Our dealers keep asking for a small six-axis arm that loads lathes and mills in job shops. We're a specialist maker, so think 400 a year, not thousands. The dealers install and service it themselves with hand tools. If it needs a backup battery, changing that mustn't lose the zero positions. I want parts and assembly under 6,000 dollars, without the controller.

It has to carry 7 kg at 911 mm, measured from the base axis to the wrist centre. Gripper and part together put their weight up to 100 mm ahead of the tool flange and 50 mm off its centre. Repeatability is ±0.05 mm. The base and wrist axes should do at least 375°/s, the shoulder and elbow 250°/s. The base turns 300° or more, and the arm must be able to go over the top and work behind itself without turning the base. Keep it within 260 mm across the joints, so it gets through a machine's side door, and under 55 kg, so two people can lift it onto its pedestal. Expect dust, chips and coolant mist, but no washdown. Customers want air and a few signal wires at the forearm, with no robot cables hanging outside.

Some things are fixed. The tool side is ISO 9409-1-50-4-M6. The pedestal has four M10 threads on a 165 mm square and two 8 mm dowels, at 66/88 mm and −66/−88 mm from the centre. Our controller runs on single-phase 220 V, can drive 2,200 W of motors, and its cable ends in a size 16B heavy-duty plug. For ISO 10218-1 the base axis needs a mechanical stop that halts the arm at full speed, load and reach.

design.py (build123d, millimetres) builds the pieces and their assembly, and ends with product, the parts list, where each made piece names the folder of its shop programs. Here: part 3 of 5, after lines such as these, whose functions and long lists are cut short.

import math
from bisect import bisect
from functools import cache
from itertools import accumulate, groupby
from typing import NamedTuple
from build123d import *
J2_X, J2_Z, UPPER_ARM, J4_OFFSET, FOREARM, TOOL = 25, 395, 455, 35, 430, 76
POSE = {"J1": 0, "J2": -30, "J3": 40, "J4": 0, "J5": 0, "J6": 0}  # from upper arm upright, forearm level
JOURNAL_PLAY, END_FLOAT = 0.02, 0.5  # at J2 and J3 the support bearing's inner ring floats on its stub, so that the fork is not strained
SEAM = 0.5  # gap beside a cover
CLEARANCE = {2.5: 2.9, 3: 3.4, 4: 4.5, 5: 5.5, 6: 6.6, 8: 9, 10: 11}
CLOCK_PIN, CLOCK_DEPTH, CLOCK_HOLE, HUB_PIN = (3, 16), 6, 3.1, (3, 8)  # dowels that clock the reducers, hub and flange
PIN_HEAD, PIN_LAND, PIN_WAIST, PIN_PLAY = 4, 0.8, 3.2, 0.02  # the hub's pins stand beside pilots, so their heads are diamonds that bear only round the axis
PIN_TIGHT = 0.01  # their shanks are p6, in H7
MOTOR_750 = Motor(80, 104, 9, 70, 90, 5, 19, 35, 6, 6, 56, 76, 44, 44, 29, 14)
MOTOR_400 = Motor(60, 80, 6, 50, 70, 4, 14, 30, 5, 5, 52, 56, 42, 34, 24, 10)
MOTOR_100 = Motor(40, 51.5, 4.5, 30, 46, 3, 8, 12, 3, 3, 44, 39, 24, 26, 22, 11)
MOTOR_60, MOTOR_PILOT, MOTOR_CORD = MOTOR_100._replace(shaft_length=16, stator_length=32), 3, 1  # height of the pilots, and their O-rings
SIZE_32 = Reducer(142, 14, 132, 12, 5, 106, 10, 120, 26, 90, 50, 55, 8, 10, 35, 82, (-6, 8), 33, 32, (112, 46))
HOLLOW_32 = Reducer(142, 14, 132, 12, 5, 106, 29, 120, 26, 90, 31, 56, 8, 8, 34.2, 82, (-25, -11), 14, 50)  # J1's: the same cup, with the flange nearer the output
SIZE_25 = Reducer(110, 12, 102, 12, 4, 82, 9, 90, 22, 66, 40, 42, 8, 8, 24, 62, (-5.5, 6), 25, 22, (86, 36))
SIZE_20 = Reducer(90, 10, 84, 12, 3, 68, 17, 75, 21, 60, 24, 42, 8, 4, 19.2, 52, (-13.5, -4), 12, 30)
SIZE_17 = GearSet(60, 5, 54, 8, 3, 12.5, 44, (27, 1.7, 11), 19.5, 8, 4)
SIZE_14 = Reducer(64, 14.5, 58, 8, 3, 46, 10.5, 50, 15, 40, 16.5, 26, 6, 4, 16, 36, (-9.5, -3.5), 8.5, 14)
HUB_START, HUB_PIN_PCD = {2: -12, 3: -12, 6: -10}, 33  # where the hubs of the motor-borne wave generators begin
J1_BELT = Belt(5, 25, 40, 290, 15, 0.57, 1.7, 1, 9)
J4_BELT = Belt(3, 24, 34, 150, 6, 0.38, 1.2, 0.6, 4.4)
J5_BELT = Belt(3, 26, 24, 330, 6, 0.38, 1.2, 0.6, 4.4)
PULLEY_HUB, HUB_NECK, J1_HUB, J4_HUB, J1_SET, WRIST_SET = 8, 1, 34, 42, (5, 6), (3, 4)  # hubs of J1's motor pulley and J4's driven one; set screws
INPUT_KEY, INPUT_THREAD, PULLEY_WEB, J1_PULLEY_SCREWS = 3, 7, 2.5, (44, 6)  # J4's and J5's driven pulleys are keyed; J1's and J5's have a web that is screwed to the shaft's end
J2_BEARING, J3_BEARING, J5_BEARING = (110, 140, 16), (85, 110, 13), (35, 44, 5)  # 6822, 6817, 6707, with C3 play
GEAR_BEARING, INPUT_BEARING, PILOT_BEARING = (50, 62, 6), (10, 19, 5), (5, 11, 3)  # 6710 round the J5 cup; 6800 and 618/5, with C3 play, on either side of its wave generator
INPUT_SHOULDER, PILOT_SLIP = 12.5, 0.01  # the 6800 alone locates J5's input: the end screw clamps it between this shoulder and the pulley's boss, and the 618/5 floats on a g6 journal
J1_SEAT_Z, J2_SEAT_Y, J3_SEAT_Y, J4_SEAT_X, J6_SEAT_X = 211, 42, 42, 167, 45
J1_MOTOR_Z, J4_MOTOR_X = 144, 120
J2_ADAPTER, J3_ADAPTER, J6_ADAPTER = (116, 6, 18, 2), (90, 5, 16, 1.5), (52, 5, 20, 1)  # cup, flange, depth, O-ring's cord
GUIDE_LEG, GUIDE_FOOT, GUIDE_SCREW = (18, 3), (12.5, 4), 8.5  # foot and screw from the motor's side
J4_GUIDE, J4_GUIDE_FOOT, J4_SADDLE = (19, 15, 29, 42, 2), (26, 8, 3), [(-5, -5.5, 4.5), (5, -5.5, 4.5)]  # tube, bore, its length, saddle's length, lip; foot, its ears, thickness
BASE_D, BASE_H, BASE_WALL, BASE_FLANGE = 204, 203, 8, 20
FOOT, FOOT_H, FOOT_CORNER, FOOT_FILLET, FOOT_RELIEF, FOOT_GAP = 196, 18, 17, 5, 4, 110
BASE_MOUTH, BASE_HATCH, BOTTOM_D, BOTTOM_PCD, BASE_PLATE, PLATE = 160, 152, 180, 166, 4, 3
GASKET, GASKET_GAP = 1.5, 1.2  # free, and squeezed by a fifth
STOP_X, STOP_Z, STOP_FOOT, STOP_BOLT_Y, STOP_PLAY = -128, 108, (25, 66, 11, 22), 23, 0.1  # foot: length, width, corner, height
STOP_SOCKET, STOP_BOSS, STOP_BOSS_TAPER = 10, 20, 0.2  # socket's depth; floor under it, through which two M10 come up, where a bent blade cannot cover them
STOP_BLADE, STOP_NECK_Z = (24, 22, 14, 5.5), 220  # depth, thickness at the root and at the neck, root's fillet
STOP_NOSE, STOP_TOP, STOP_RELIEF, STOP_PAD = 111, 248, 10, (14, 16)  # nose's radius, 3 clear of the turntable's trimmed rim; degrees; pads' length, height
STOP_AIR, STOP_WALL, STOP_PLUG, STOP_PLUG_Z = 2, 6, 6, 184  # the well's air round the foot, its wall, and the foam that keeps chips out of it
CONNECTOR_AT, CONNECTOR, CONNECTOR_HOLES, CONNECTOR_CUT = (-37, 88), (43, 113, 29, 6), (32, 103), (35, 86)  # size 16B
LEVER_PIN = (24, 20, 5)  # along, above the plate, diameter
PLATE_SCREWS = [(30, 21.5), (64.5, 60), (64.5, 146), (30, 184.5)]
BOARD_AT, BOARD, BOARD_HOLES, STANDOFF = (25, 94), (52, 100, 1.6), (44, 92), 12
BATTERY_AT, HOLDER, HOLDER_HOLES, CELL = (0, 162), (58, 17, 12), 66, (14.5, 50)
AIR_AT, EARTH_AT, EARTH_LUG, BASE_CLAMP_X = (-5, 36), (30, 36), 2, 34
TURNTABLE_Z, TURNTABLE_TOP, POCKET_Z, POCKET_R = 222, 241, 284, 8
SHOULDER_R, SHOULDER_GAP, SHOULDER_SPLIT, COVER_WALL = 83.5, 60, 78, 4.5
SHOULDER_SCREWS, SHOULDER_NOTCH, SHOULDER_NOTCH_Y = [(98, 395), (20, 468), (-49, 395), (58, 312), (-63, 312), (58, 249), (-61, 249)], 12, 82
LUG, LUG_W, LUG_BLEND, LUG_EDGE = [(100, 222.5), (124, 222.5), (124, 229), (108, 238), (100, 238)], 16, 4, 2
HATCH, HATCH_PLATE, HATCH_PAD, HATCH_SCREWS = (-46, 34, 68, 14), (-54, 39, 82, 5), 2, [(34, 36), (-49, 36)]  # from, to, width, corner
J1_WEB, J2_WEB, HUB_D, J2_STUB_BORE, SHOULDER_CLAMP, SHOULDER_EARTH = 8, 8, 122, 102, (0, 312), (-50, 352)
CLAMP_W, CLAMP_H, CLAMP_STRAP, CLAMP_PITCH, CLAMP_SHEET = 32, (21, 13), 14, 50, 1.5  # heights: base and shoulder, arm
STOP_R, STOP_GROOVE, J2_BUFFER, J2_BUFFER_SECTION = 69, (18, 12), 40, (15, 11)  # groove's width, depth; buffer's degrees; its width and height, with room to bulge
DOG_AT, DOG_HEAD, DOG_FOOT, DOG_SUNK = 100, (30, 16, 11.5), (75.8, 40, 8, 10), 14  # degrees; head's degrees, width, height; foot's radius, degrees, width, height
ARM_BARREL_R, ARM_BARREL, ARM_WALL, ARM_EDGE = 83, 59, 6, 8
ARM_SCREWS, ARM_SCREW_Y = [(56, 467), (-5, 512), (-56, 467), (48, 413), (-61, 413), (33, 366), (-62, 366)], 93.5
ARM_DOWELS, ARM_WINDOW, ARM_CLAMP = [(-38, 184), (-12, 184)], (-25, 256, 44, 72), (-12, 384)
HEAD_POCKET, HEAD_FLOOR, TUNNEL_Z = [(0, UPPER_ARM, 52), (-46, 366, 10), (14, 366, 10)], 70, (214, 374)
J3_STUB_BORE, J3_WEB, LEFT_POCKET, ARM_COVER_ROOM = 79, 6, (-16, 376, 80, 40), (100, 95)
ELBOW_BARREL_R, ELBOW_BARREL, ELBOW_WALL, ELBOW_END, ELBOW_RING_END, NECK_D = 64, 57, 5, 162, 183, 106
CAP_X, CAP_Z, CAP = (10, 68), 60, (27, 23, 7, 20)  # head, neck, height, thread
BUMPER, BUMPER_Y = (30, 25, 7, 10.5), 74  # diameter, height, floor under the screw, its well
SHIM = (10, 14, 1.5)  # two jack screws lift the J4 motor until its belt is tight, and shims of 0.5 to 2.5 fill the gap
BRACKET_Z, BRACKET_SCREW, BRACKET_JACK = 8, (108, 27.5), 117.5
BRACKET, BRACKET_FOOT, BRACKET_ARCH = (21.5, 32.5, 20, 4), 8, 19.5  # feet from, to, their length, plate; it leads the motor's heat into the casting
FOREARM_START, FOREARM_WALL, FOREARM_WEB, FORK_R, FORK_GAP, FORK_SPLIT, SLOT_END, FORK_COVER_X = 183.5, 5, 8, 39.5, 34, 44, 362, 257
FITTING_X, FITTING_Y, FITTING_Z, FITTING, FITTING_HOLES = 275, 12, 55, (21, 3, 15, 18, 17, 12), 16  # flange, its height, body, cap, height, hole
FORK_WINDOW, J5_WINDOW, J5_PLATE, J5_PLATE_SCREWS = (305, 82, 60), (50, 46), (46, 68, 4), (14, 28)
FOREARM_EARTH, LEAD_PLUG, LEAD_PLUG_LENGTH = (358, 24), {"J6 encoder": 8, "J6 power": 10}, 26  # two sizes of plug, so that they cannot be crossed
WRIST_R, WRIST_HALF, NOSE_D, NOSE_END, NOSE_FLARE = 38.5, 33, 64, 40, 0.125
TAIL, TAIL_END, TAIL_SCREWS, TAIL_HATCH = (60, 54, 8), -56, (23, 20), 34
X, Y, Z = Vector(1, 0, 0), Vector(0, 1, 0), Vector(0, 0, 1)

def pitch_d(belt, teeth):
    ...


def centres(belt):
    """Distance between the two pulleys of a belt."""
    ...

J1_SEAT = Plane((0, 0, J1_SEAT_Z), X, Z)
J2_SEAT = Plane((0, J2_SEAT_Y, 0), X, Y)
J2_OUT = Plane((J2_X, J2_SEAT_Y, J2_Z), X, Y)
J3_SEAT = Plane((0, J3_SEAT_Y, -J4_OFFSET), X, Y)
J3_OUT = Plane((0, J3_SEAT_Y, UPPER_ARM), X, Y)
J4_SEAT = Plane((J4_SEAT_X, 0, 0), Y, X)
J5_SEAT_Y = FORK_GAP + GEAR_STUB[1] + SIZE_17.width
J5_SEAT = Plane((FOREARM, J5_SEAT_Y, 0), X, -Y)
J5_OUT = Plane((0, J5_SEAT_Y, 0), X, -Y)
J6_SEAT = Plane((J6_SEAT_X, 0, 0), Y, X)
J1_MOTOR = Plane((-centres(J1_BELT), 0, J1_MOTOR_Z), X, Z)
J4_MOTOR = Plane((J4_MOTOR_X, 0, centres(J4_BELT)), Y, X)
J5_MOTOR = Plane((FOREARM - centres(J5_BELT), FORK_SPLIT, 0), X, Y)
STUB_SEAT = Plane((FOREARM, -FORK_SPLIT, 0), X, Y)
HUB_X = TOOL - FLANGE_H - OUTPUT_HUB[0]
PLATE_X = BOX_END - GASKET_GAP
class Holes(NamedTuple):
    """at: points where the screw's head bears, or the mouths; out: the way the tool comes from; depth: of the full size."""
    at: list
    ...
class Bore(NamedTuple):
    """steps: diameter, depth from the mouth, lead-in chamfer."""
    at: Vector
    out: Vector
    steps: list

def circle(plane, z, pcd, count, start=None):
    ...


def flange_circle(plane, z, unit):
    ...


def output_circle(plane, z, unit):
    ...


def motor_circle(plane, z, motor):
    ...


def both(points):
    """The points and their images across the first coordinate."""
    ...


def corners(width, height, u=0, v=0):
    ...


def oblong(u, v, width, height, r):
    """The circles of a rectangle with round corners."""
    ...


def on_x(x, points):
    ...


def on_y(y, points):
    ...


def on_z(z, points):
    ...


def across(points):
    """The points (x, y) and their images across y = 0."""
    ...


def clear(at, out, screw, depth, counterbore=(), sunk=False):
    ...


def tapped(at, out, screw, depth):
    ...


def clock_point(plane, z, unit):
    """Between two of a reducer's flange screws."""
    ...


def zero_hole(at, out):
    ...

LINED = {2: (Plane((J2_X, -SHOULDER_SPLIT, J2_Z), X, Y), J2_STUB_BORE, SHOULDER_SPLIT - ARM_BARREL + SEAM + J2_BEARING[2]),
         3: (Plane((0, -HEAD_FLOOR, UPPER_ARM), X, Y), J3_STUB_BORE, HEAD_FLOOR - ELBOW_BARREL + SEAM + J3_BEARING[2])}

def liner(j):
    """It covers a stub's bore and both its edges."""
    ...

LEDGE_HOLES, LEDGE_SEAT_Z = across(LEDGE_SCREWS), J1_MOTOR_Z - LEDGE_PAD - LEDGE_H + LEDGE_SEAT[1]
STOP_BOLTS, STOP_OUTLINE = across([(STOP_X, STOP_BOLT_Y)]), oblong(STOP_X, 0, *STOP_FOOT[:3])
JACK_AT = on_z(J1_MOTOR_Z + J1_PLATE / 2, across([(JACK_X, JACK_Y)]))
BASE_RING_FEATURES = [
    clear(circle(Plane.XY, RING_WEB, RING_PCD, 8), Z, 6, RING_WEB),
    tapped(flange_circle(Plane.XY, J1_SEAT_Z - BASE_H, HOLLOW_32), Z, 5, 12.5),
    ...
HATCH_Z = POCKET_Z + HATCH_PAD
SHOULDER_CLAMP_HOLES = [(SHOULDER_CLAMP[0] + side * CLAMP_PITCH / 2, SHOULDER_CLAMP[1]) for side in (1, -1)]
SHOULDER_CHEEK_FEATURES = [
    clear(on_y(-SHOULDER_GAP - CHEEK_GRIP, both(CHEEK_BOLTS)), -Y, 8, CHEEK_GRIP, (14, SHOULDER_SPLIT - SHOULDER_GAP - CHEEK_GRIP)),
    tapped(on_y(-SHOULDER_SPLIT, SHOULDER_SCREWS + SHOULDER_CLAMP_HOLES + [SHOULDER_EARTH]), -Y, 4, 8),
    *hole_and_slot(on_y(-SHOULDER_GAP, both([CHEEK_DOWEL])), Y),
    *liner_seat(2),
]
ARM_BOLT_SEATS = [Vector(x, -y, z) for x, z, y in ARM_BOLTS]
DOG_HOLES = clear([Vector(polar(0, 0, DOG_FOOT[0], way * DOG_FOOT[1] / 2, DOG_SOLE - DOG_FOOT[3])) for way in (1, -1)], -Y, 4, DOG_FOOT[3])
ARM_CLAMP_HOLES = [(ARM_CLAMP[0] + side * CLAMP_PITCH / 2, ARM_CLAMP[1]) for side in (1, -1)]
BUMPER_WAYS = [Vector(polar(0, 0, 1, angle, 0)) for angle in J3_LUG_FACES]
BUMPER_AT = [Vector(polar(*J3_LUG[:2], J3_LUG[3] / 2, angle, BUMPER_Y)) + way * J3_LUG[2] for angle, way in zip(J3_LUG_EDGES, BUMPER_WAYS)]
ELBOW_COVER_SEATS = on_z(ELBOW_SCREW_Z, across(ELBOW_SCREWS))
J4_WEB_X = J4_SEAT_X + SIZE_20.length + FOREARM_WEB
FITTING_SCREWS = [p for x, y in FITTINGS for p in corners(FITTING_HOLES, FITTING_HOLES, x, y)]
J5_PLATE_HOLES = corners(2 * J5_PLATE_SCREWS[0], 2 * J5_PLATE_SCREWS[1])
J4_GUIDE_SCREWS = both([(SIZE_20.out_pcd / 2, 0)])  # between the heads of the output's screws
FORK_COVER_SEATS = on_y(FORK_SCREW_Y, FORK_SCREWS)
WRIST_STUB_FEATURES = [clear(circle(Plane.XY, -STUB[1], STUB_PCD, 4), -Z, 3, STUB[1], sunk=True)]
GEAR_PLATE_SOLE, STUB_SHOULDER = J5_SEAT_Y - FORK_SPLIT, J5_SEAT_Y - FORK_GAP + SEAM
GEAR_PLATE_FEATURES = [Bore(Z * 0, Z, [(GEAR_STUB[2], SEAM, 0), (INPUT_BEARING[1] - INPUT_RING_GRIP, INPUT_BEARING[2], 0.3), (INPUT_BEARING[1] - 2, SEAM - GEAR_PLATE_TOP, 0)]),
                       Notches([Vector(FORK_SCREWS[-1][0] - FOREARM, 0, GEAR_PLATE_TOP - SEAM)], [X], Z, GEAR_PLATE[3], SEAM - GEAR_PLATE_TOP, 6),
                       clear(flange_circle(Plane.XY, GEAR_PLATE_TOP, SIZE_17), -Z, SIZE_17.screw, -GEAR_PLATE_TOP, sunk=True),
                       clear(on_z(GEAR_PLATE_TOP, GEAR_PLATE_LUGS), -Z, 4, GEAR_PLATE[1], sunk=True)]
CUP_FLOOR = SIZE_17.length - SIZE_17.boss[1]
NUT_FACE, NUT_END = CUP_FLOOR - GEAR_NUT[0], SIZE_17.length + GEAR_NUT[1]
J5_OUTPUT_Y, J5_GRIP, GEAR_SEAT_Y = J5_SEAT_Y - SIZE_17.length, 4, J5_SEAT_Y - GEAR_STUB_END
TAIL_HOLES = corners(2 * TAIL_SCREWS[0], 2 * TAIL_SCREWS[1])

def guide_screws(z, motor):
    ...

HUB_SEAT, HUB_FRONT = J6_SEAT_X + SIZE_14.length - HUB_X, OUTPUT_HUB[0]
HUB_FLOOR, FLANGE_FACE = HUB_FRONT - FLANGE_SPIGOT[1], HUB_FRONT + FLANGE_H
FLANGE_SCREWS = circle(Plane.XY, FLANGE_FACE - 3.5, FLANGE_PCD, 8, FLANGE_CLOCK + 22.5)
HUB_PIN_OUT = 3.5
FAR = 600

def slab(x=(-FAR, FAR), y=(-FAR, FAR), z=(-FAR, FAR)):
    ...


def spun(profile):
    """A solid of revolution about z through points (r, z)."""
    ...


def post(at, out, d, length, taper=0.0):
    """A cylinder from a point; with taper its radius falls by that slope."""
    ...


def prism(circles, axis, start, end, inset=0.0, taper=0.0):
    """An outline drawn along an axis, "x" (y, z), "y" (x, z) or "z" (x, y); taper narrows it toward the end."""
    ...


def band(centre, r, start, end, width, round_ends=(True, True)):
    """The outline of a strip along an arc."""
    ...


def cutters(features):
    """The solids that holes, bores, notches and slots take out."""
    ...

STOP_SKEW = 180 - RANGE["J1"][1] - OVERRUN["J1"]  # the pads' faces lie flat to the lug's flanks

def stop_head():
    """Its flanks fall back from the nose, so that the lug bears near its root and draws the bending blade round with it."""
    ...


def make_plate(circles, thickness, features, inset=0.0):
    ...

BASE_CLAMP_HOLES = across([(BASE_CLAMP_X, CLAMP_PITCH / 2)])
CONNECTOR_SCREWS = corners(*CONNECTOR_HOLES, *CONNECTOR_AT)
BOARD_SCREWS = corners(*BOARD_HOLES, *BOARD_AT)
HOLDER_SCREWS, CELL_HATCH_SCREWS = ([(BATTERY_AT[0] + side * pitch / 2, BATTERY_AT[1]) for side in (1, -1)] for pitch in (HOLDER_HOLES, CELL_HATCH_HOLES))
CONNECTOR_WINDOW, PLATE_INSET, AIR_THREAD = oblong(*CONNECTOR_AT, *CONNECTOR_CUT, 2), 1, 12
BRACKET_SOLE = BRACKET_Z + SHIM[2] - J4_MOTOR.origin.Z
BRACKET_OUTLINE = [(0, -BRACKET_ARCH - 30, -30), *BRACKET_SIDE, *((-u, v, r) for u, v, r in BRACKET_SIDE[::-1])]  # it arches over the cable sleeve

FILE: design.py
BRACKET_FEATURES = [Bore(Z * BRACKET[3], Z, [(MOTOR_100.pilot, BRACKET[3] + 0.5, 0)]), tapped(motor_circle(Plane.XY, BRACKET[3], MOTOR_100), Z, 3, BRACKET[3] + 1),
                    clear(on_y(BRACKET_SOLE, both([(BRACKET_SCREW[1], BRACKET_SCREW[0] - J4_MOTOR_X)])), -Y, 4, BRACKET_FOOT),
                    tapped(on_y(BRACKET_SOLE, both([(BRACKET_SCREW[1], BRACKET_JACK - J4_MOTOR_X)])), -Y, 3, BRACKET_FOOT + 1)]


def make_j4_bracket():
    near, _, length, plate = BRACKET
    with BuildPart() as bracket:
        add(prism(BRACKET_OUTLINE, "z", -length, plate))
        add([slab(x=(-near, near), z=(-FAR, 0)), slab(y=(BRACKET_SOLE + BRACKET_FOOT, FAR), z=(-FAR, 0))], mode=Mode.SUBTRACT)
        add(cutters(BRACKET_FEATURES), mode=Mode.SUBTRACT)
    return bracket.part


CLAMP_END = CLAMP_PITCH / 2 + 6


def make_clamp(height):
    """A saddle that squeezes a grommet round the harness."""
    t, w = CLAMP_SHEET, CLAMP_W / 2
    half = [(w, height), (w, 0), (CLAMP_END, 0), (CLAMP_END, t), (w + t, t), (w + t, height + t)]
    with BuildPart() as clamp:
        with BuildSketch(Plane.XZ.offset(-CLAMP_STRAP / 2)) as profile:
            Polygon(*half, *((-x, z) for x, z in half[::-1]), align=None)
            for bend, r in (((w, height), t), ((w + t, t), t), ((w, 0), 2 * t), ((w + t, height + t), 2 * t)):
                fillet([v for v in profile.vertices() if math.dist((abs(v.X), v.Y), bend) < 0.01], r)
        extrude(amount=CLAMP_STRAP, dir=-Y)
        add(cutters([clear(on_z(t, both([(CLAMP_PITCH / 2, 0)])), Z, 4, t)]), mode=Mode.SUBTRACT)
    return clamp.part


def make_shoulder_clamp():  # a second copy lies in the base
    return make_clamp(CLAMP_H[0])


def make_arm_clamp():
    return make_clamp(CLAMP_H[1])


BOARD_CORNER, BOARD_HOLE = 3, 3.2
BOARD_HEADER, BOARD_BATTERY = (-12, -25), (8, 42)  # ribbon to the connector, whose plug stands below the stop's well; lead of the cell
BOARD_SOCKETS = [(13, -32 + 11 * k) for k in range(6)]  # encoders of J1 to J6


def make_encoder_board():
    return make_plate(oblong(0, 0, *BOARD[:2], BOARD_CORNER), BOARD[2], [Holes(on_z(BOARD[2], corners(*BOARD_HOLES)), Z, BOARD_HOLE, BOARD[2])])


# ---- Bought: motors
def motor_depths(motor):
    """The rear faces of stator, brake and encoder."""
    return [-z for z in accumulate((motor.stator_length, motor.brake_length, motor.encoder_length))]


def plug_at(motor, side):
    """The middle of a motor's plug: side 1 is power and brake, -1 the encoder."""
    return Vector((motor.encoder_d + motor.plug) / 2, side * (0.375 * motor.plug + 0.3), motor_depths(motor)[1] - motor.plug / 2)


def plug(motor, side, reach):
    at, size = plug_at(motor, side), motor.plug
    with BuildPart() as keyed:
        add(slab((at.X - size / 2 - reach, at.X + size / 2), (at.Y - 0.375 * size, at.Y + 0.375 * size), (at.Z - size / 2, at.Z + size / 2)))
        chamfer(keyed.edges().filter_by(Axis.Z).group_by(Axis.X)[-1].sort_by(Axis.Y)[-(side > 0)], size / 6)
    return keyed.part


def key_top(shaft, size):
    return shaft / 2 + 0.42 * size


def shaft_key(shaft, size, start, end, play=0.0):
    return slab((0, key_top(shaft, size) + play), (-size / 2, size / 2), (start, end))


def key(motor, play=0.0, start=None):
    return shaft_key(motor.shaft, motor.key, 0.35 * motor.shaft_length if start is None else start, motor.shaft_length, play)


@cache
def make_stator(motor):
    rear, relief = motor_depths(motor)[0], 1.5 * motor.screw + 2
    with BuildPart() as stator:
        with BuildSketch():
            Rectangle(motor.frame, motor.frame)
            Circle(motor.corner_d / 2, mode=Mode.INTERSECT)
        extrude(amount=rear)
        with BuildSketch(Plane.XY.offset(rear)):
            with PolarLocations(motor.pcd / 2 + relief / 2, 4, 45):
                SlotCenterToCenter(relief, relief)
        extrude(amount=-rear - motor.flange, mode=Mode.SUBTRACT)
        add(post((0, 0, 0), Z, motor.pilot - 0.03, MOTOR_PILOT))
        add([post((0, 0, rear), Z, 0.56 * motor.frame, -rear - 8), post((0, 0, rear), Z, motor.shaft + 0.06, FAR)], mode=Mode.SUBTRACT)
        add([post(p, Z, CLEARANCE[motor.screw], motor.flange) for p in motor_circle(Plane.XY, -motor.flange, motor)], mode=Mode.SUBTRACT)
    return stator.part


@cache
def make_rotor(motor):
    """Shaft with its magnets, brake disc and code disc."""
    (stator, brake, _), r, drum = motor_depths(motor), motor.shaft / 2, 0.28 * motor.frame - 0.5
    disc, code, middle = motor.brake_d / 2 - 5, motor.encoder_d / 2 - 3, (stator + brake) / 2
    with BuildPart() as rotor:
        add(spun([(0, brake - 6), (code, brake - 6), (code, brake - 4), (r, brake - 4), (r, middle - 1.5), (disc, middle - 1.5), (disc, middle + 1.5), (r, middle + 1.5),
                  (r, stator + 0.05), (drum, stator + 0.05), (drum, -8.05), (r, -8.05), (r, motor.shaft_length), (0, motor.shaft_length)]))
        add(key(motor))
        add(post(Z * motor.shaft_length, -Z, motor.end_screw, 2.8 * motor.end_screw), mode=Mode.SUBTRACT)
    return rotor.part


@cache
def make_brake(motor):
    (front, rear, _), bore, r = motor_depths(motor), motor.shaft / 2 + 0.03, motor.brake_d / 2
    middle = (front + rear) / 2
    with BuildPart() as brake:
        add(spun([(bore, rear), (r, rear), (r, front), (bore, front), (bore, middle + 1.7), (r - 4, middle + 1.7), (r - 4, middle - 1.7), (bore, middle - 1.7)]))
        add(plug(motor, 1, -0.3))
    return brake.part


@cache
def make_encoder(motor):
    (_, front, rear), r = motor_depths(motor), motor.encoder_d / 2
    with BuildPart() as encoder:
        add(spun([(0, rear), (r - 1.5, rear), (r, rear + 1.5), (r, front), (0, front)]))
        add(plug(motor, -1, 3))
        add(post(Z * front, -Z, 2 * r - 4, 8), mode=Mode.SUBTRACT)
    return encoder.part


# ---- Bought: reducers
def race(unit, play):
    r, ridge, z = unit.output / 2 - 0.015 + play, (unit.collar - unit.output) / 5, unit.cup_end + 1
    height = 8 if unit.neck else min(unit.collar_end - z - 1.5, 8)
    return [(unit.teeth_d / 2 + play, unit.wave[0] - play), (unit.teeth_d / 2 + play, unit.cup_end - play), (r, unit.cup_end - play),
            (r, z - play), (r + ridge, z - play), (r + ridge, z + height + play), (r, z + height + play), (r, unit.length - 0.3), (r - 0.3, unit.length)]


def input_seats(unit, hollow):
    """Where a hollow shaft's rear seal, rear bearing, front bearing and front seal begin."""
    bearing, seal = hollow.bearing[2] + SEAM, hollow.seal[2] + SEAM
    return unit.wave[0] - bearing - seal, unit.wave[0] - bearing, unit.cup_end - seal - bearing, unit.cup_end - seal


def make_spline_housing(unit, hollow):
    """Circular spline, outer bearing ring and flange."""
    start, pilot, flange, collar = -unit.pilot_length, unit.pilot / 2 - 0.015, unit.d / 2 - 0.015, unit.collar / 2 - 0.015
    with BuildPart() as housing:
        add(spun([(0, start), (pilot, start), (pilot, 0), (flange, 0), (flange, unit.flange), (collar, unit.flange), (collar, unit.collar_end - 0.3),
                  (collar - 0.3, unit.collar_end), (0, unit.collar_end)]))
        if unit.neck:
            add(post(Z * 0, Z, *unit.neck))
        if hollow:
            seal, bearing, *_ = input_seats(unit, hollow)
            add(post(Z * seal, Z, hollow.nose, start - seal))
            add([post(Z * seal, Z, hollow.seal[1], bearing - seal), post(Z * bearing, Z, hollow.bearing[1], FAR)], mode=Mode.SUBTRACT)
        add([post(Z * start, Z, unit.hub + 0.06, FAR), spun([(0, unit.wave[0] - 0.05), *race(unit, 0.05), (0, unit.length)])], mode=Mode.SUBTRACT)
        add(post(*clock_point(Plane.XY, 0, unit), Z, CLOCK_HOLE, CLOCK_PIN[1] - CLOCK_DEPTH + 0.5 if unit.d > 100 else CLOCK_DEPTH), mode=Mode.SUBTRACT)
        if unit is SIZE_14:
            add(cutters([zero_hole(Vector(unit.d / 2, 0, unit.flange - 3), X)]), mode=Mode.SUBTRACT)
        add(cutters([clear(flange_circle(Plane.XY, 0, unit), -Z, unit.screw, unit.flange)]), mode=Mode.SUBTRACT)
    return housing.part


def output_thread(unit):
    return unit.length - unit.cup_end - 1


def make_flexspline(unit, hollow):
    """Flexspline cup, inner bearing ring and output face."""
    inner, floor = unit.teeth_d / 2 - 1, unit.cup_end + SEAM
    with BuildPart() as output:
        add(spun([(inner, unit.wave[0]), *race(unit, 0), (unit.out_bore / 2, unit.length), (unit.out_bore / 2, floor), (inner, floor)]))
        add([post(p, -Z, unit.out_screw, output_thread(unit)) for p in output_circle(Plane.XY, unit.length, unit)], mode=Mode.SUBTRACT)
        if hollow:
            (*_, bearing, seal), boss, seat, lip = input_seats(unit, hollow), hollow.nose / 2, hollow.bearing[1] / 2, hollow.seal[1] / 2
            add(spun([(boss, floor), (boss, bearing), (seat, bearing), (seat, seal - SEAM), (lip, seal - SEAM), (lip, floor)]))
        if unit is SIZE_14:
            add(post(*circle(Plane.XY, unit.length, HUB_PIN_PCD, 1, 0), -Z, PIN_HEAD, HUB_PIN_OUT + 0.5), mode=Mode.SUBTRACT)
    return output.part


def wave_disc(unit):
    return post(Z * unit.wave[0], Z, unit.teeth_d - 2.1, unit.wave[1] - unit.wave[0])


def wave_cap(motor):
    return 2 if motor is MOTOR_60 else 3


def make_keyed_wave(unit, motor, sizes, start):
    """A wave generator that sits on its motor's shaft."""
    face = -sizes[2]
    tip = face + motor.shaft_length
    with BuildPart() as wave:
        add([wave_disc(unit), post(Z * start, Z, unit.hub, tip + wave_cap(motor) - start)])
        add([post(Z * tip, -Z, motor.shaft, FAR), Pos(0, 0, face) * key(motor, 0.2, 0), post(Z * start, Z, CLEARANCE[motor.end_screw], FAR)], mode=Mode.SUBTRACT)
    return wave.part


def make_hollow_wave(unit, hollow, reach, belt, taps):
    """A wave generator on its hollow shaft, with a shoulder for each bearing; the pulley's end has tapped holes, or else a key."""
    (_, rear, front, _), hub = input_seats(unit, hollow), pulley_width(belt) + HUB_NECK - reach
    with BuildPart() as wave:
        add([post(Z * -reach, Z, hollow.pulley_seat, reach), post(Z * hub, Z, unit.hub, unit.cup_end - SEAM - hub)])
        add([wave_disc(unit), post(Z * front, -Z, unit.hub + 3, front - rear - hollow.bearing[2])])
        if not taps:
            add(shaft_key(unit.hub, INPUT_KEY, hub, hub + PULLEY_HUB - HUB_NECK))
        add([post(Z * -reach, Z, hollow.bore, FAR), *(post(p, Z, 3, INPUT_THREAD) for p in on_z(-reach, taps))], mode=Mode.SUBTRACT)
    return wave.part


CUP_WALL = 0.8  # of the J5 flexspline, teeth and all


def make_flat_spline(gear):
    with BuildPart() as spline:
        with BuildSketch():
            Circle(gear.d / 2 - 0.01)
            Circle(gear.teeth_d / 2 + 0.05, mode=Mode.SUBTRACT)
        extrude(amount=gear.width)
        add(cutters([clear(flange_circle(Plane.XY, 0, gear), -Z, gear.screw, gear.width)]), mode=Mode.SUBTRACT)
    return spline.part


def make_flat_flexspline(gear):
    r, (boss, _, bore), floor = gear.teeth_d / 2, gear.boss, gear.length - CUP_WALL
    with BuildPart() as cup:
        add(spun([(r - CUP_WALL, 0), (r, 0), (r, gear.length), (bore / 2, gear.length), (bore / 2, CUP_FLOOR), (boss / 2, CUP_FLOOR), (boss / 2, floor), (r - CUP_WALL, floor)]))
        add([post(p, Z, CLEARANCE[gear.out_screw], FAR) for p in output_circle(Plane.XY, 0, gear)], mode=Mode.SUBTRACT)
    return cup.part


def make_flat_wave(gear, reach, belt):
    """A wave generator on a keyed shaft, with a journal and a shoulder on the pulley's side and a plain journal on the other."""
    shaft, pilot = INPUT_BEARING[0], PILOT_BEARING[0]
    with BuildPart() as wave:
        add([post(Z * -reach, Z, shaft, reach), post(Z * 0, Z, INPUT_SHOULDER, SEAM), post(Z * SEAM, Z, gear.teeth_d - 2 * CUP_WALL - 0.1, gear.width - SEAM)])
        add(post(Z * 0, Z, pilot - PILOT_SLIP, NUT_FACE + PILOT_BEARING[2]))
        add(shaft_key(shaft, INPUT_KEY, -reach, pulley_width(belt) - PULLEY_WEB - reach) & slab(x=(key_top(shaft, INPUT_KEY) - INPUT_KEY, FAR)), mode=Mode.SUBTRACT)
        add(post(Z * -reach, Z, 3, INPUT_THREAD), mode=Mode.SUBTRACT)
    return wave.part


def make_input_key(reach, belt):
    """It goes into the J5 shaft after the bearing has passed."""
    top = key_top(INPUT_BEARING[0], INPUT_KEY)
    return slab((top - INPUT_KEY, top), (-INPUT_KEY / 2, INPUT_KEY / 2), (-reach, math.floor(pulley_width(belt) - PULLEY_WEB) - reach))


# ---- Bought: belts and pulleys, with z = 0 at the motor's face
def pulley_width(belt):
    return belt.width + 2 * belt.rim + belt.width / 15


def tip_r(belt, teeth):
    return pitch_d(belt, teeth) / 2 - belt.tip


def set_screw_z(belt, hub):
    return belt.start + (pulley_width(belt) + (PULLEY_HUB + HUB_NECK) / 2 if hub else pulley_width(belt) / 2)


def make_pulley(belt, teeth, rim, hub=0):
    """The blank of a pulley, with one rim: 0 toward the motor, 1 away from it. So belt and second pulley slide on from the side."""
    r, width, groove_r = tip_r(belt, teeth), pulley_width(belt), 0.3 * belt.pitch
    with BuildPart() as pulley:
        with BuildSketch(Plane.XY.offset(belt.start)):
            Circle(r)
            with PolarLocations(r - 0.4 * groove_r, teeth, 180 / teeth):
                Circle(groove_r, mode=Mode.SUBTRACT)
        extrude(amount=width)
        add(post(Z * (belt.start + rim * (width - belt.rim)), Z, 2 * r + belt.pitch, belt.rim))
        if hub:
            add([post(Z * (belt.start + width), Z, min(hub, 2 * r + belt.pitch), HUB_NECK), post(Z * (belt.start + width + HUB_NECK), Z, hub, PULLEY_HUB - HUB_NECK)])
    return pulley.part


def make_motor_pulley(belt, motor, screw, hub):
    with BuildPart() as pulley:
        add(make_pulley(belt, belt.driver, 0, hub))
        add([post((0, 0, 0), Z, motor.shaft, FAR), key(motor, 0.2, 0), post(Z * set_screw_z(belt, hub), X, screw[0], FAR)], mode=Mode.SUBTRACT)
    return pulley.part


def make_webbed_pulley(belt, shaft, screws, bore=0):
    """Its web is screwed to the shaft's end: on the motor's side of a hollow shaft, or on the far side of a keyed one, where a boss bears on the bearing."""
    face, way = (belt.start, Z) if bore else (belt.start + pulley_width(belt), -Z)
    with BuildPart() as pulley:
        add(make_pulley(belt, belt.driven, 1))
        if not bore:
            add(post(Z * belt.start, -Z, INPUT_SHOULDER, FORK_SPLIT + belt.start - J5_SEAT_Y - INPUT_BEARING[2]))
        add([post(Z * face + way * PULLEY_WEB, way, shaft, FAR), *cutters([clear(on_z(face, screws), -way, 3, PULLEY_WEB, sunk=True)])], mode=Mode.SUBTRACT)
        add(post(Z * 0, Z, bore, FAR) if bore else shaft_key(shaft, INPUT_KEY, 0, face - PULLEY_WEB, 0.2), mode=Mode.SUBTRACT)
    return pulley.part


def make_hubbed_pulley(belt, seat, shaft, screw, hub):
    """The teeth lie over the shaft's thin end; key and set screw are in the hub, where the shaft has its full wall."""
    step = belt.start + pulley_width(belt) + HUB_NECK
    with BuildPart() as pulley:
        add(make_pulley(belt, belt.driven, 1, hub))
        add([post(Z * 0, Z, seat, step), post(Z * step, Z, shaft, FAR), shaft_key(shaft, INPUT_KEY, step, FAR, 0.2)], mode=Mode.SUBTRACT)
        add(post(Z * set_screw_z(belt, hub), X, screw[0], FAR), mode=Mode.SUBTRACT)
    return pulley.part


def make_belt(belt):
    wheels = [(0, 0, tip_r(belt, belt.driver)), (centres(belt), 0, tip_r(belt, belt.driven))]
    start = belt.start + (pulley_width(belt) - belt.width) / 2
    with BuildPart() as loop:
        add(prism(wheels, "z", start, start + belt.width, -belt.back))
        add(prism(wheels, "z", start, start + belt.width), mode=Mode.SUBTRACT)
    return loop.part


# ---- Bought: bearings, seals, fittings
def make_bearing_ring(sizes, outer):
    (bore, outside, width), part = sizes, sizes[0] / 2 + 0.16 * (sizes[1] - sizes[0])
    floor, front, rear, lip = (part + bore / 2) / 2, 0.3 * width, 0.7 * width, outside / 2 - min(3, (outside - bore) / 5)
    if outer:
        return spun([(part + 0.05, 0.3), (lip, 0.3), (lip, 0), (outside / 2, 0), (outside / 2, width), (lip, width),
                     (lip, width - 0.3), (part + 0.05, width - 0.3), (part + 0.05, rear - 0.05), (floor + 0.05, rear - 0.05), (floor + 0.05, front + 0.05), (part + 0.05, front + 0.05)])
    return spun([(bore / 2, 0), (part, 0), (part, front), (floor, front), (floor, rear), (part, rear), (part, width), (bore / 2, width)])


def make_lip_seal(sizes):
    r, outside, width = sizes[0] / 2, sizes[1] / 2, sizes[2]
    return spun([(outside, 0), (outside, width), (r + 1, width), (r + 1, width - 1.5), (r - 0.2, 1.5), (r + 1, 0.5), (r + 2.2, 0.5), (r + 2.2, width - 1.5),
                 (outside - 1.5, width - 1.5), (outside - 1.5, 0)])

def make_end_cap(d, width):
    r = d / 2
    return spun([(0, 0), (r, 0), (r, -width), (r - 1.8, -width), (r - 1.8, -1.8), (0, -1.8)])


def make_o_ring(bore, cord):
    return Solid.make_torus((bore + cord) / 2, cord / 2)


def make_stop_buffer():
    """A wedge on the flank of the post's head, along x from the J1 axis and centred in height."""
    length, height = STOP_PAD
    block = slab((STOP_NOSE + 2, STOP_NOSE + 2 + length), (LUG_W / 2, LUG_W / 2 + STOP_BLADE[2]), (-height / 2, height / 2))
    return block - prism(stop_head(), "z", -height, height).rotate(Axis.Z, STOP_SKEW - 180)


def make_groove_buffer(r, sizes, length):
    """It fills the end of a stop groove; its face lies at the angle 0, its middle at y = 0."""
    width, depth = sizes
    return Solid.extrude(Face(band(-Y * depth / 2, r, 0, length, width, (False, True))), Y * depth)


def make_j2_buffer():
    """Narrower than its groove, whose end it fits."""
    width, height = J2_BUFFER_SECTION
    return make_groove_buffer(STOP_R, (STOP_GROOVE[0], height), J2_BUFFER) & make_groove_buffer(STOP_R, (width, height), 2 * J2_BUFFER)


def make_bumper():
    d, height, floor, well = BUMPER
    return spun([(CLEARANCE[6] / 2, 0), (d / 2, 0), (d / 2, height - 2), (d / 2 - 2, height), (well / 2, height), (well / 2, floor), (CLEARANCE[6] / 2, floor)])


def make_lead_plug(line):
    """A keyed inline plug in its socket, along z."""
    d, length = LEAD_PLUG[line], LEAD_PLUG_LENGTH
    return spun([(0, 0), (d / 2 - 1.5, 0), (d / 2, 3), (d / 2, length - 3), (d / 2 - 1.5, length), (0, length)])


def make_shim_ring():
    """Picked to take the end play out of the wrist's two bearings."""
    r = J5_BEARING[0] / 2
    return spun([(r, 0), (r + 1.5, 0), (r + 1.5, END_FLOAT), (r, END_FLOAT)])


def make_blanking_plug():
    head, neck, height, thread = CAP
    return spun([(0, -5), (thread / 2, -5), (thread / 2, 0), (neck / 2, 0), (neck / 2, height - 2.5), (head / 2, height - 2), (head / 2, height - 0.5), (head / 2 - 0.5, height), (0, height)])


FITTING_TAIL = 11


def make_user_fitting():
    flange, thickness, body, cap, height, hole = FITTING
    with BuildPart() as fitting:
        with BuildSketch():
            RectangleRounded(flange, flange, 2)
            with GridLocations(FITTING_HOLES, FITTING_HOLES, 2, 2):
                Circle(CLEARANCE[2.5] / 2, mode=Mode.SUBTRACT)
        extrude(amount=thickness)
        add(spun([(0, -FITTING_TAIL), (hole / 2 - 0.2, -FITTING_TAIL), (hole / 2 - 0.2, 0), (body / 2, 0), (body / 2, height - 5), (cap / 2, height - 5),
                  (cap / 2, height - 0.5), (cap / 2 - 0.5, height), (0, height)]))
    return fitting.part


INSERT, MODULE_PITCH = (32, 80, 14), 16
MODULES = [(4, 2, 2.5), (4, 3, 1.6), (6, 3, 1.6), (5, 5, 1)]  # columns, rows and diameter of the pins: J1 and J2, J3 to J6, brakes and user, encoders


def module_v(k):
    return MODULE_PITCH * (k - 1.5)


def make_connector():
    """Bulkhead housing of size 16B with four pin modules; z points away from the plate."""
    width, length, height, flange = CONNECTOR
    with BuildPart() as housing:
        with BuildSketch():
            RectangleRounded(width, length, 3)
            with GridLocations(*CONNECTOR_HOLES, 2, 2):
                Circle(CLEARANCE[4] / 2, mode=Mode.SUBTRACT)
        extrude(amount=flange)
        add([prism(oblong(0, 0, width - 5, length - 25, 4), "z", 0, height - 4), prism(oblong(0, 0, *INSERT[:2], 2), "z", -INSERT[2], 0)])
        add(prism(oblong(0, 0, width - 11, length - 31, 2), "z", height - 16, height), mode=Mode.SUBTRACT)
        with BuildSketch(Plane.XY.offset(height - 16)):
            for k, (columns, rows, d) in enumerate(MODULES):
                with Locations((0, module_v(k))), GridLocations(26 / columns, 12 / rows, columns, rows):
                    Circle(d / 2)
        extrude(amount=9)
        add([post((side * (width / 2 - 3), y, LEVER_PIN[1]), X * side, LEVER_PIN[2], 3) for side in (1, -1) for y in (LEVER_PIN[0], -LEVER_PIN[0])])
    return housing.part


def make_connector_lever():
    inner, end = (CONNECTOR[0] - 5) / 2, (CONNECTOR[1] - 25) / 2
    with BuildPart() as lever:
        with BuildSketch(Plane.YZ.offset(-inner - 1.5)):
            Polygon((15, 21), (21, 24.5), (22, 29), (16, 31), (16, 35), (26, 39), (end, 30), (end + 3, 24), (end + 3, 17), (24, 15), align=None)
            with Locations(LEVER_PIN[:2]):
                Circle(LEVER_PIN[2] / 2 + 0.05, mode=Mode.SUBTRACT)
        extrude(amount=2 * inner + 3, dir=X)
        add(slab((-inner, inner), (0, end + 0.5)), mode=Mode.SUBTRACT)
    return lever.part


def make_air_union():
    """Push-in bulkhead union for 4 mm tube; z points away from the plate."""
    with BuildPart() as union:
        with BuildSketch():
            RegularPolygon(7, 6, major_radius=False)
        extrude(amount=4)
        add([post(Z * -12, Z, AIR_THREAD, 12), post(Z * 4, Z, 10, 10)])
        add(post(Z * -12, Z, 2.5, 26), mode=Mode.SUBTRACT)
    return union.part


def make_cell_holder():
    length, width, height = HOLDER
    with BuildPart() as holder:
        add([slab((-length / 2, length / 2), (-width / 2, width / 2), (0, height)), prism(oblong(0, 0, HOLDER_HOLES + 8, 9, 3), "z", 0, PLATE)])
        add(post((-CELL[1] / 2, 0, 2 + CELL[0] / 2), X, CELL[0], CELL[1]), mode=Mode.SUBTRACT)
        add([post((side * HOLDER_HOLES / 2, 0, 0), Z, CLEARANCE[3], PLATE) for side in (1, -1)], mode=Mode.SUBTRACT)
    return holder.part


def make_cell():
    return post((-CELL[1] / 2, 0, 2 + CELL[0] / 2), X, *CELL)


LUG_TAIL = 11


def make_earth_lug():
    with BuildPart() as lug:
        with BuildSketch():
            Circle(4)
            with Locations((-LUG_TAIL / 2, 0)):
                Rectangle(LUG_TAIL, 4)
            Circle(2.15, mode=Mode.SUBTRACT)
        extrude(amount=EARTH_LUG)
    return lug.part


# ---- Bought: standard fasteners
CAP_HEAD = {3: (5.5, 2.5), 4: (7, 3), 5: (8.5, 4), 6: (10, 5), 8: (13, 6), 10: (16, 8)}  # across, key
LOW_HEAD = {8: (13, 5, 5)}  # across, key, height
STANDOFF_THREAD, STANDOFF_FLATS = 6, 5.5
BUTTON_HEAD = {2.5: (4.7, 1.4, 1.5), 3: (5.7, 1.65, 2), 4: (7.6, 2.2, 2.5)}  # across, height, key
WASHER = {3: (9, 0.8), 6: (12, 1.6), 8: (16, 1.6), 10: (20, 2)}  # captive under a cap screw's head; M3's is of the large series, and bridges a slot


@cache
def make_screw(standard, d, length):
    r, tip = d / 2, [(0, -length), (0.38 * d, -length), (d / 2, 0.12 * d - length)]
    if standard in ("ISO4762", "DIN7984"):
        head, hexagon, top = (*CAP_HEAD[d], d) if standard == "ISO4762" else LOW_HEAD[d]
        profile, socket = [(r, 0), (head / 2, 0), (head / 2, 0.9 * top), (0.45 * head, top)], 0.55 * top
    elif standard == "DIN6900":
        (head, hexagon), (washer, t) = CAP_HEAD[d], WASHER[d]
        tip, top, socket = [(u, z + t) for u, z in tip], d + t, 0.55 * d
        profile = [(r, 0), (washer / 2, 0), (washer / 2, t), (head / 2, t), (head / 2, t + 0.9 * d), (0.45 * head, top)]
    elif standard == "ISO7380":
        head, top, hexagon = BUTTON_HEAD[d]
        profile, socket = [(r, 0), (head / 2, 0), (head / 2, 0.15 * top), (0.455 * head, 0.4 * top), (0.27 * head, top)], 0.7 * top
    elif standard == "ISO10642":
        top, hexagon, profile, socket = 0, d / 2 + 0.5, [(r, -0.62 * d), (1.12 * d, 0)], 0.44 * d
    else:
        top, hexagon, profile, socket = 0, d / 2, [(r, 0)], 0.4 * length
    with BuildPart() as screw:
        add(spun([*tip, *profile, (0, top)]))
        with BuildSketch(Plane.XY.offset(top)):
            RegularPolygon(hexagon / 2, 6, major_radius=False)
        extrude(amount=-socket, mode=Mode.SUBTRACT)
    return screw.part


def make_dowel(d, length):
    r, end = d / 2, d / 10
    return spun([(0, 0), (r - end, 0), (r, end), (r, length - end), (r - end, length), (0, length)])


def make_hub_pin():
    """The head's shoulder seats on the hub at z = 0; its two lands face along y."""
    (d, length), r = HUB_PIN, (PIN_HEAD - PIN_PLAY) / 2
    with BuildPart() as pin:
        Cylinder(r, HUB_PIN_OUT, align=(Align.CENTER, Align.CENTER, Align.MIN))
        chamfer(pin.edges().sort_by(Axis.Z)[-1], d / 10)
        with BuildSketch():
            Polygon((PIN_LAND / 2, -r), (PIN_HEAD, -r), (PIN_HEAD, r), (PIN_LAND / 2, r), (PIN_WAIST / 2, 0), align=None)
            mirror(about=Plane.YZ)
        extrude(amount=HUB_PIN_OUT, mode=Mode.SUBTRACT)
        Cylinder((d + PIN_TIGHT) / 2, length - HUB_PIN_OUT, align=(Align.CENTER, Align.CENTER, Align.MAX))
        chamfer(pin.edges().sort_by(Axis.Z)[0], d / 10)
    return pin.part


def make_standoff():
    """Its stud fills the hole in the plate; z = 0 is the stud's tip."""
    with BuildPart() as standoff:
        with BuildSketch(Plane.XY.offset(BASE_PLATE)):
            RegularPolygon(STANDOFF_FLATS / 2, 6, major_radius=False)
        extrude(amount=STANDOFF - BASE_PLATE)
        add(post(Z * 0, Z, 3, BASE_PLATE))
        add(post(Z * STANDOFF, -Z, 3, STANDOFF_THREAD), mode=Mode.SUBTRACT)
    return standoff.part


def make_shim():
    """Slotted, so that it slides in under a foot that is jacked up."""
    width, length, thickness = SHIM
    with BuildPart() as shim:
        add(prism(oblong(0, 0, length, width, 2), "z", 0, thickness))
        add(prism([(0, 0, CLEARANCE[4] / 2), (length, 0, CLEARANCE[4] / 2)], "z", 0, thickness), mode=Mode.SUBTRACT)
    return shim.part


# ---- Where the links stand. The robot faces -y.
BASE = Rot(0, 0, -90)
SHOULDER = BASE * Rot(0, 0, POSE["J1"])
ARM = SHOULDER * Pos(J2_X, 0, J2_Z) * Rot(0, POSE["J2"], 0)
ELBOW = ARM * Pos(0, 0, UPPER_ARM) * Rot(0, POSE["J3"], 0) * Pos(0, 0, J4_OFFSET)
FORE = ELBOW * Rot(POSE["J4"], 0, 0)
WRIST = FORE * Pos(FOREARM, 0, 0) * Rot(0, POSE["J5"], 0)
HAND = WRIST * Rot(POSE["J6"], 0, 0) * Plane((HUB_X, 0, 0), Y, X).location
FRAME = {"base": BASE, "shoulder": SHOULDER, "upper arm": ARM, "elbow": ELBOW, "forearm": FORE, "wrist": WRIST, "flange": HAND}


def world(frame, point):
    return (frame * Pos(Vector(point))).position


def heading(frame, way):
    return world(frame, way) - frame.position


def seated(frame, plane, z=0.0, turn=0.0):
    return frame * plane.location * Pos(0, 0, z) * Rot(0, 0, turn)


def facing(frame, point, out):
    return frame * Plane(point, z_dir=out).location


GEAR = {1: seated(BASE, J1_SEAT), 2: seated(ARM, J2_SEAT), 3: seated(ELBOW, J3_SEAT), 4: seated(ELBOW, J4_SEAT), 5: seated(FORE, J5_SEAT), 6: seated(WRIST, J6_SEAT)}
OUTPUT = {1: seated(SHOULDER, J1_SEAT), 2: seated(SHOULDER, J2_OUT), 3: seated(ARM, J3_OUT), 4: seated(FORE, J4_SEAT), 5: seated(WRIST, J5_OUT), 6: HAND * Pos(0, 0, J6_SEAT_X - HUB_X)}
UNIT = {1: HOLLOW_32, 2: SIZE_32, 3: SIZE_25, 4: SIZE_20, 5: SIZE_17, 6: SIZE_14}
SERVO = {1: MOTOR_750, 2: MOTOR_750, 3: MOTOR_400, 4: MOTOR_100, 5: MOTOR_100, 6: MOTOR_60}
HOUSING_ON = {1: "base", 2: "upper arm", 3: "elbow", 4: "elbow", 5: "forearm", 6: "wrist"}
OUTPUT_ON = {1: "shoulder", 2: "shoulder", 3: "upper arm", 4: "forearm", 5: "wrist", 6: "flange"}
ADAPTER, BELT = {2: J2_ADAPTER, 3: J3_ADAPTER, 6: J6_ADAPTER}, {1: J1_BELT, 4: J4_BELT, 5: J5_BELT}
STAGE = {1: seated(BASE, J1_MOTOR), 4: seated(ELBOW, J4_MOTOR, turn=-90), 5: seated(FORE, J5_MOTOR)}  # x runs from the motor to the reducer
MOTOR_TURN = {1: -90, 2: -90, 3: 0, 4: 0, 5: 180, 6: 180}  # where the plugs point
MOTOR = {j: (STAGE[j] if j in BELT else GEAR[j] * Pos(0, 0, -ADAPTER[j][2])) * Rot(0, 0, MOTOR_TURN[j]) for j in SERVO}
WAVE = {j: GEAR[j] * Rot(0, 0, MOTOR_TURN[j] * (j in ADAPTER)) for j in UNIT}
DRIVEN = {j: STAGE[j] * Pos(centres(BELT[j]), 0, 0) * Rot(0, 0, 90 * (j == 4)) for j in BELT}
REACH = {1: J1_SEAT_Z - J1_MOTOR_Z - J1_BELT.start - PULLEY_WEB, 4: J4_SEAT_X - J4_MOTOR_X - J4_BELT.start,
         5: FORK_SPLIT + J5_BELT.start + pulley_width(J5_BELT) - PULLEY_WEB - SEAM - J5_SEAT_Y}  # from a reducer's seat to the end of its input shaft
WEB_SCREWS = {1: [(p.X, p.Y) for p in circle(Plane.XY, 0, *J1_PULLEY_SCREWS)], 4: [], 5: [(0, 0)]}
PULLEY = {1: (J1_SET, J1_HUB), 4: (WRIST_SET, 0), 5: (WRIST_SET, 0)}  # set screw and hub of each motor's pulley
REAR_PLATE = seated(BASE, Plane((PLATE_X - BASE_PLATE, 0, 0), Y, X))
CONNECTOR_SEAT = REAR_PLATE * Pos(*CONNECTOR_AT) * Rot(0, 180, 0)
CELL_HATCH_SEAT = REAR_PLATE * Pos(0, 0, -GASKET_GAP - BASE_PLATE)
BOARD_SEAT, HOLDER_SEAT = REAR_PLATE * Pos(*BOARD_AT, STANDOFF), CELL_HATCH_SEAT * Pos(*BATTERY_AT, BASE_PLATE)
FLOOR_Z = FOOT_RELIEF + BASE_PLATE
CLAMP_SEATS = [BASE * Pos(BASE_CLAMP_X, 0, FLOOR_Z) * Rot(0, 0, 90), seated(SHOULDER, Plane((SHOULDER_CLAMP[0], -SHOULDER_SPLIT, SHOULDER_CLAMP[1]), X, -Y))]
ARM_CLAMP_SEAT = seated(ARM, Plane((ARM_CLAMP[0], -HEAD_FLOOR, ARM_CLAMP[1]), X, -Y))
EARTH_SEATS = [REAR_PLATE * Pos(*EARTH_AT, BASE_PLATE), seated(SHOULDER, Plane((SHOULDER_EARTH[0], -SHOULDER_SPLIT, SHOULDER_EARTH[1]), -X, -Y)),
               seated(FORE, Plane((FOREARM_EARTH[0], -FORK_SPLIT, FOREARM_EARTH[1]), X, -Y))]
BUMPER_SEATS = [facing(ELBOW, at, way) for at, way in zip(BUMPER_AT, BUMPER_WAYS)]
STOP_PADS = [BASE * Pos(0, 0, TURNTABLE_Z + STOP_PAD[1] / 2) * Rot(turn, 0, 0) * Rot(0, 0, 180 - STOP_SKEW) for turn in (0, 180)]
STOP_PLUGS = [BASE * Pos(0, 0, STOP_PLUG_Z + STOP_PLUG / 2) * Rot(turn, 0, 0) * Pos(0, 0, -STOP_PLUG / 2) for turn in (0, 180)]
HUBS = {2: ARM, 3: ELBOW * Pos(0, 0, -J4_OFFSET), 5: FORE * Pos(J5_MOTOR.origin.X, 0, 0), 6: WRIST * Rot(0, 0, 90)}  # y is the axis of a motor that cables are tied round
J2_BEARING_AT = facing(ARM, (0, SEAM - ARM_BARREL, 0), Y)
J3_BEARING_AT = facing(ELBOW, (0, SEAM - ELBOW_BARREL, -J4_OFFSET), Y)
J5_BEARING_AT = facing(WRIST, (0, SEAM - WRIST_HALF, 0), Y)
GEAR_BEARING_AT, INPUT_BEARING_AT, PILOT_BEARING_AT = OUTPUT[5] * Pos(0, 0, STUB_SHOULDER), GEAR[5] * Pos(0, 0, -INPUT_BEARING[2]), OUTPUT[5] * Pos(0, 0, NUT_FACE)
LINER_SEAT, DOG_SEAT = {2: seated(SHOULDER, LINED[2][0]), 3: seated(ARM, LINED[3][0])}, ARM * Rot(0, -DOG_AT, 0)
CAP_SCREW, LOW, WASHERED, BUTTON, SUNK, GRUB = "ISO4762", "DIN7984", "DIN6900", "ISO7380", "ISO10642", "ISO4026"


def groove_ends(frame, track, sizes, faces, out):
    """The places of the two buffers in a stop groove."""
    middle = frame * Pos(track[0] + out * sizes[1] / 2)
    return [middle * Rot(0, -faces[0], 0) * Rot(180, 0, 0), middle * Rot(0, -faces[1], 0)]


def flange_screws(j, length, body):
    unit = UNIT[j]
    return (CAP_SCREW, unit.screw, length), body, GEAR[j], flange_circle(Plane.XY, unit.flange, unit), Z


def output_screws(j, length, grip, body, standard=CAP_SCREW):
    unit = UNIT[j]
    return (standard, unit.out_screw, length), body, OUTPUT[j], output_circle(Plane.XY, unit.length + grip, unit), Z


def motor_screws(j, length, body):
    motor = SERVO[j]
    return (CAP_SCREW, motor.screw, length), body, MOTOR[j], motor_circle(Plane.XY, -motor.flange, motor), -Z


def end_screw(j, length):
    motor = SERVO[j]
    return (CAP_SCREW, motor.end_screw, length), f"J{j} rotor", MOTOR[j], [Z * (motor.shaft_length + wave_cap(motor))], Z


def key_screw(j):
    ((d, length), hub), motor = PULLEY[j], SERVO[j]
    return (GRUB, d, length), f"J{j} rotor", MOTOR[j], [Vector(key_top(motor.shaft, motor.key) + length, 0, set_screw_z(BELT[j], hub))], X


def liner_screws(j):
    return (SUNK, 3, 8), OUTPUT_ON[j], LINER_SEAT[j], liner(j)[1][0].at, -Z


def guide_foot_screws(j):
    return (CAP_SCREW, 3, 10), HOUSING_ON[j], GEAR[j], guide_screws(-ADAPTER[j][2] - GUIDE_FOOT[1], SERVO[j]), -Z


# Cap screws are class 12.9, zinc-flake coated. All screws go in with thread locker, which also seals the tapped holes that run through.
# Each set of screws: (standard, diameter, length), the body that carries it, a frame, the points where the heads bear, and the way they face.
SCREWS = {
    "bottom plate": ((BUTTON, 4, 10), "base", BASE, circle(Plane.XY, FOOT_RELIEF, BOTTOM_PCD, 6), -Z),
    "base clamp": ((CAP_SCREW, 4, 6), "base", BASE, on_z(FLOOR_Z + CLAMP_SHEET, BASE_CLAMP_HOLES), Z),
    "connector plate": ((BUTTON, 4, 12), "base", REAR_PLATE, on_z(0, both(PLATE_SCREWS)), -Z),
    "connector": ((CAP_SCREW, 4, 10), "base", REAR_PLATE, on_z(-CONNECTOR[3], CONNECTOR_SCREWS), -Z),
    "board": ((BUTTON, 3, 6), "base", REAR_PLATE, on_z(STANDOFF + BOARD[2], BOARD_SCREWS), Z),
    "cell holder": ((BUTTON, 3, 6), "base", CELL_HATCH_SEAT, on_z(BASE_PLATE + PLATE, HOLDER_SCREWS), Z),
    "cell hatch": ((BUTTON, 4, 10), "base", CELL_HATCH_SEAT, on_z(0, CELL_HATCH_SCREWS), -Z),
    "earth": ((CAP_SCREW, 4, 6), "base", EARTH_SEATS[0], [Z * EARTH_LUG], Z),
    "shoulder earth": ((CAP_SCREW, 4, 8), "shoulder", EARTH_SEATS[1], [Z * EARTH_LUG], Z),
    "forearm earth": ((CAP_SCREW, 4, 8), "forearm", EARTH_SEATS[2], [Z * EARTH_LUG], Z),
    "stop": ((WASHERED, 10, 40), "base", BASE, on_z(STOP_Z - STOP_BOSS, STOP_BOLTS), -Z),
    **{f"J3 bumper-{k + 1}": ((CAP_SCREW, 6, 16), "elbow", seat, [Z * BUMPER[2]], Z) for k, seat in enumerate(BUMPER_SEATS)},
    "J1 motor": motor_screws(1, 16, "base"),
    "J1 motor plate": ((WASHERED, 6, 25), "base", BASE, on_z(LEDGE_SEAT_Z, LEDGE_HOLES), -Z),
    "J1 jack": ((CAP_SCREW, 4, 40), "base", BASE, JACK_AT, -X),
    "J1 key": key_screw(1),
    "J1 hub": ((SUNK, 3, 8), "J1 input", DRIVEN[1], on_z(J1_BELT.start, WEB_SCREWS[1]), -Z),
    "J1 flange": flange_screws(1, 25, "base"),
    "base ring": ((CAP_SCREW, 6, 20), "base", BASE * Pos(0, 0, BASE_H), BASE_RING_FEATURES[0].at, Z),
    "J1 output": output_screws(1, 20, J1_WEB, "shoulder"),
    "hatch": ((CAP_SCREW, 3, 8), "shoulder", SHOULDER, on_z(HATCH_Z + PLATE, across(HATCH_SCREWS)), Z),
    "J2 output": output_screws(2, 20, J2_WEB, "shoulder"), "J2 liner": liner_screws(2),
    "shoulder cheek": ((CAP_SCREW, 8, 20), "shoulder", SHOULDER, SHOULDER_CHEEK_FEATURES[0].at, -Y),
    "shoulder clamp": ((CAP_SCREW, 4, 8), "shoulder", SHOULDER, on_y(-SHOULDER_SPLIT - CLAMP_SHEET, SHOULDER_CLAMP_HOLES), -Y),
    "right shoulder cover": ((CAP_SCREW, 4, 10), "shoulder", SHOULDER, on_y(-SHOULDER_NOTCH_Y, SHOULDER_SCREWS), -Y),
    "left shoulder cover": ((CAP_SCREW, 4, 10), "shoulder", SHOULDER, on_y(SHOULDER_NOTCH_Y, SHOULDER_SCREWS), Y),
    "J2 motor": motor_screws(2, 16, "upper arm"), "J2 end": end_screw(2, 16), "J2 guide": guide_foot_screws(2),
    "J2 flange": flange_screws(2, 30, "upper arm"),
    "J2 dog": ((CAP_SCREW, 4, 16), "upper arm", DOG_SEAT, DOG_HOLES.at, -Y),
    "J3 output": output_screws(3, 16, J3_WEB, "upper arm", LOW), "J3 liner": liner_screws(3),
    "arm cheek": ((WASHERED, 8, 20), "upper arm", ARM, ARM_BOLT_SEATS[:1] + ARM_BOLT_SEATS[2:], -Y),
    "arm cheek's rear": ((WASHERED, 8, 30), "upper arm", ARM, ARM_BOLT_SEATS[1:2], -Y),
    "arm clamp": ((CAP_SCREW, 4, 8), "upper arm", ARM, on_y(-HEAD_FLOOR - CLAMP_SHEET, ARM_CLAMP_HOLES), -Y),
    "right arm cover": ((CAP_SCREW, 3, 10), "upper arm", ARM, on_y(-ARM_SCREW_Y, ARM_SCREWS), -Y),
    "left arm cover": ((CAP_SCREW, 3, 10), "upper arm", ARM, on_y(ARM_SCREW_Y, ARM_SCREWS), Y),
    "J3 motor": motor_screws(3, 12, "elbow"), "J3 end": end_screw(3, 12), "J3 guide": guide_foot_screws(3),
    "J3 flange": flange_screws(3, 25, "elbow"),
    "J4 motor": motor_screws(4, 8, "elbow"), "J4 key": key_screw(4),
    "J4 hub": ((GRUB, *WRIST_SET), "J4 input", DRIVEN[4], [Vector(key_top(SIZE_20.hub, INPUT_KEY) + WRIST_SET[1], 0, set_screw_z(J4_BELT, J4_HUB))], X),
    "J4 bracket": ((CAP_SCREW, 4, 16), "elbow", ELBOW, on_z(BRACKET_Z + SHIM[2] + BRACKET_FOOT, across([BRACKET_SCREW])), Z),
    "J4 jack": ((GRUB, 3, 10), "elbow", ELBOW, on_z(BRACKET_Z + 10, across([(BRACKET_JACK, BRACKET_SCREW[1])])), Z),
    "J4 flange": flange_screws(4, 20, "elbow"),
    "elbow cover": ((CAP_SCREW, 3, 8), "elbow", ELBOW, ELBOW_COVER_SEATS, Z),
    "J4 output": output_screws(4, 16, FOREARM_WEB, "forearm"),

    "J4 guide": ((CAP_SCREW, 3, 10), "forearm", FORE, on_x(J4_WEB_X + J4_GUIDE_FOOT[2], J4_GUIDE_SCREWS), X),
    "J5 motor": motor_screws(5, 8, "forearm"), "J5 key": key_screw(5),
    "J5 hub": ((SUNK, 3, 8), "J5 input", DRIVEN[5], [Z * (J5_BELT.start + pulley_width(J5_BELT))], Z),
    "J5 motor plate": ((WASHERED, 3, 10), "forearm", STAGE[5], on_z(J5_PLATE[2], J5_PLATE_HOLES), Z),
    "J5 flange": ((SUNK, 3, 14), "forearm", GEAR[5], GEAR_PLATE_FEATURES[2].at, -Z),
    "J5 gear plate": ((SUNK, 4, 12), "forearm", GEAR[5], GEAR_PLATE_FEATURES[3].at, -Z),
    "stub": ((SUNK, 3, 8), "forearm", seated(FORE, STUB_SEAT), WRIST_STUB_FEATURES[0].at, -Z),
    "fittings": ((BUTTON, 2.5, 8), "forearm", FORE, on_z(FITTING_Z + FITTING[1], FITTING_SCREWS), Z),
    "left forearm cover": ((CAP_SCREW, 3, 12), "forearm", FORE, FORK_COVER_SEATS, Y),
    "right forearm cover": ((CAP_SCREW, 3, 12), "forearm", FORE * Rot(180, 0, 0), FORK_COVER_SEATS, Y),
    "J5 output": output_screws(5, 10, J5_GRIP, "wrist"),
    "wrist lid": ((SUNK, 3, 8), "wrist", WRIST, on_x(TAIL_END - PLATE, TAIL_HOLES), -X),
    "J6 motor": motor_screws(6, 10, "wrist"), "J6 end": end_screw(6, 8),
    "J6 flange": flange_screws(6, 25, "wrist"),
    "J6 output": output_screws(6, 10, HUB_FLOOR - HUB_SEAT, "flange", SUNK),
    "tool flange": ((CAP_SCREW, 3, 8), "flange", HAND, FLANGE_SCREWS, Z),
}
SCREW_NAME = {CAP_SCREW: "Cap screw", LOW: "Low head screw", WASHERED: "Washer screw", BUTTON: "Button screw", SUNK: "Countersunk screw", GRUB: "Set screw"}


def screw_name(size):
    return f"{SCREW_NAME[size[0]]} M{size[1]}x{size[2]}"


def screws(*size):
    """All copies of one size, placed."""
    return [facing(frame, p, out) * make_screw(*size) for own, _, frame, points, out in SCREWS.values() if own == size for p in points]


def screw_copies(name):
    size, before = SCREWS[name][0], list(SCREWS)[:list(SCREWS).index(name)]
    first = sum(len(SCREWS[n][3]) for n in before if SCREWS[n][0] == size)
    return [f"{screw_name(size)}-{first + k + 1}" for k in range(len(SCREWS[name][3]))]
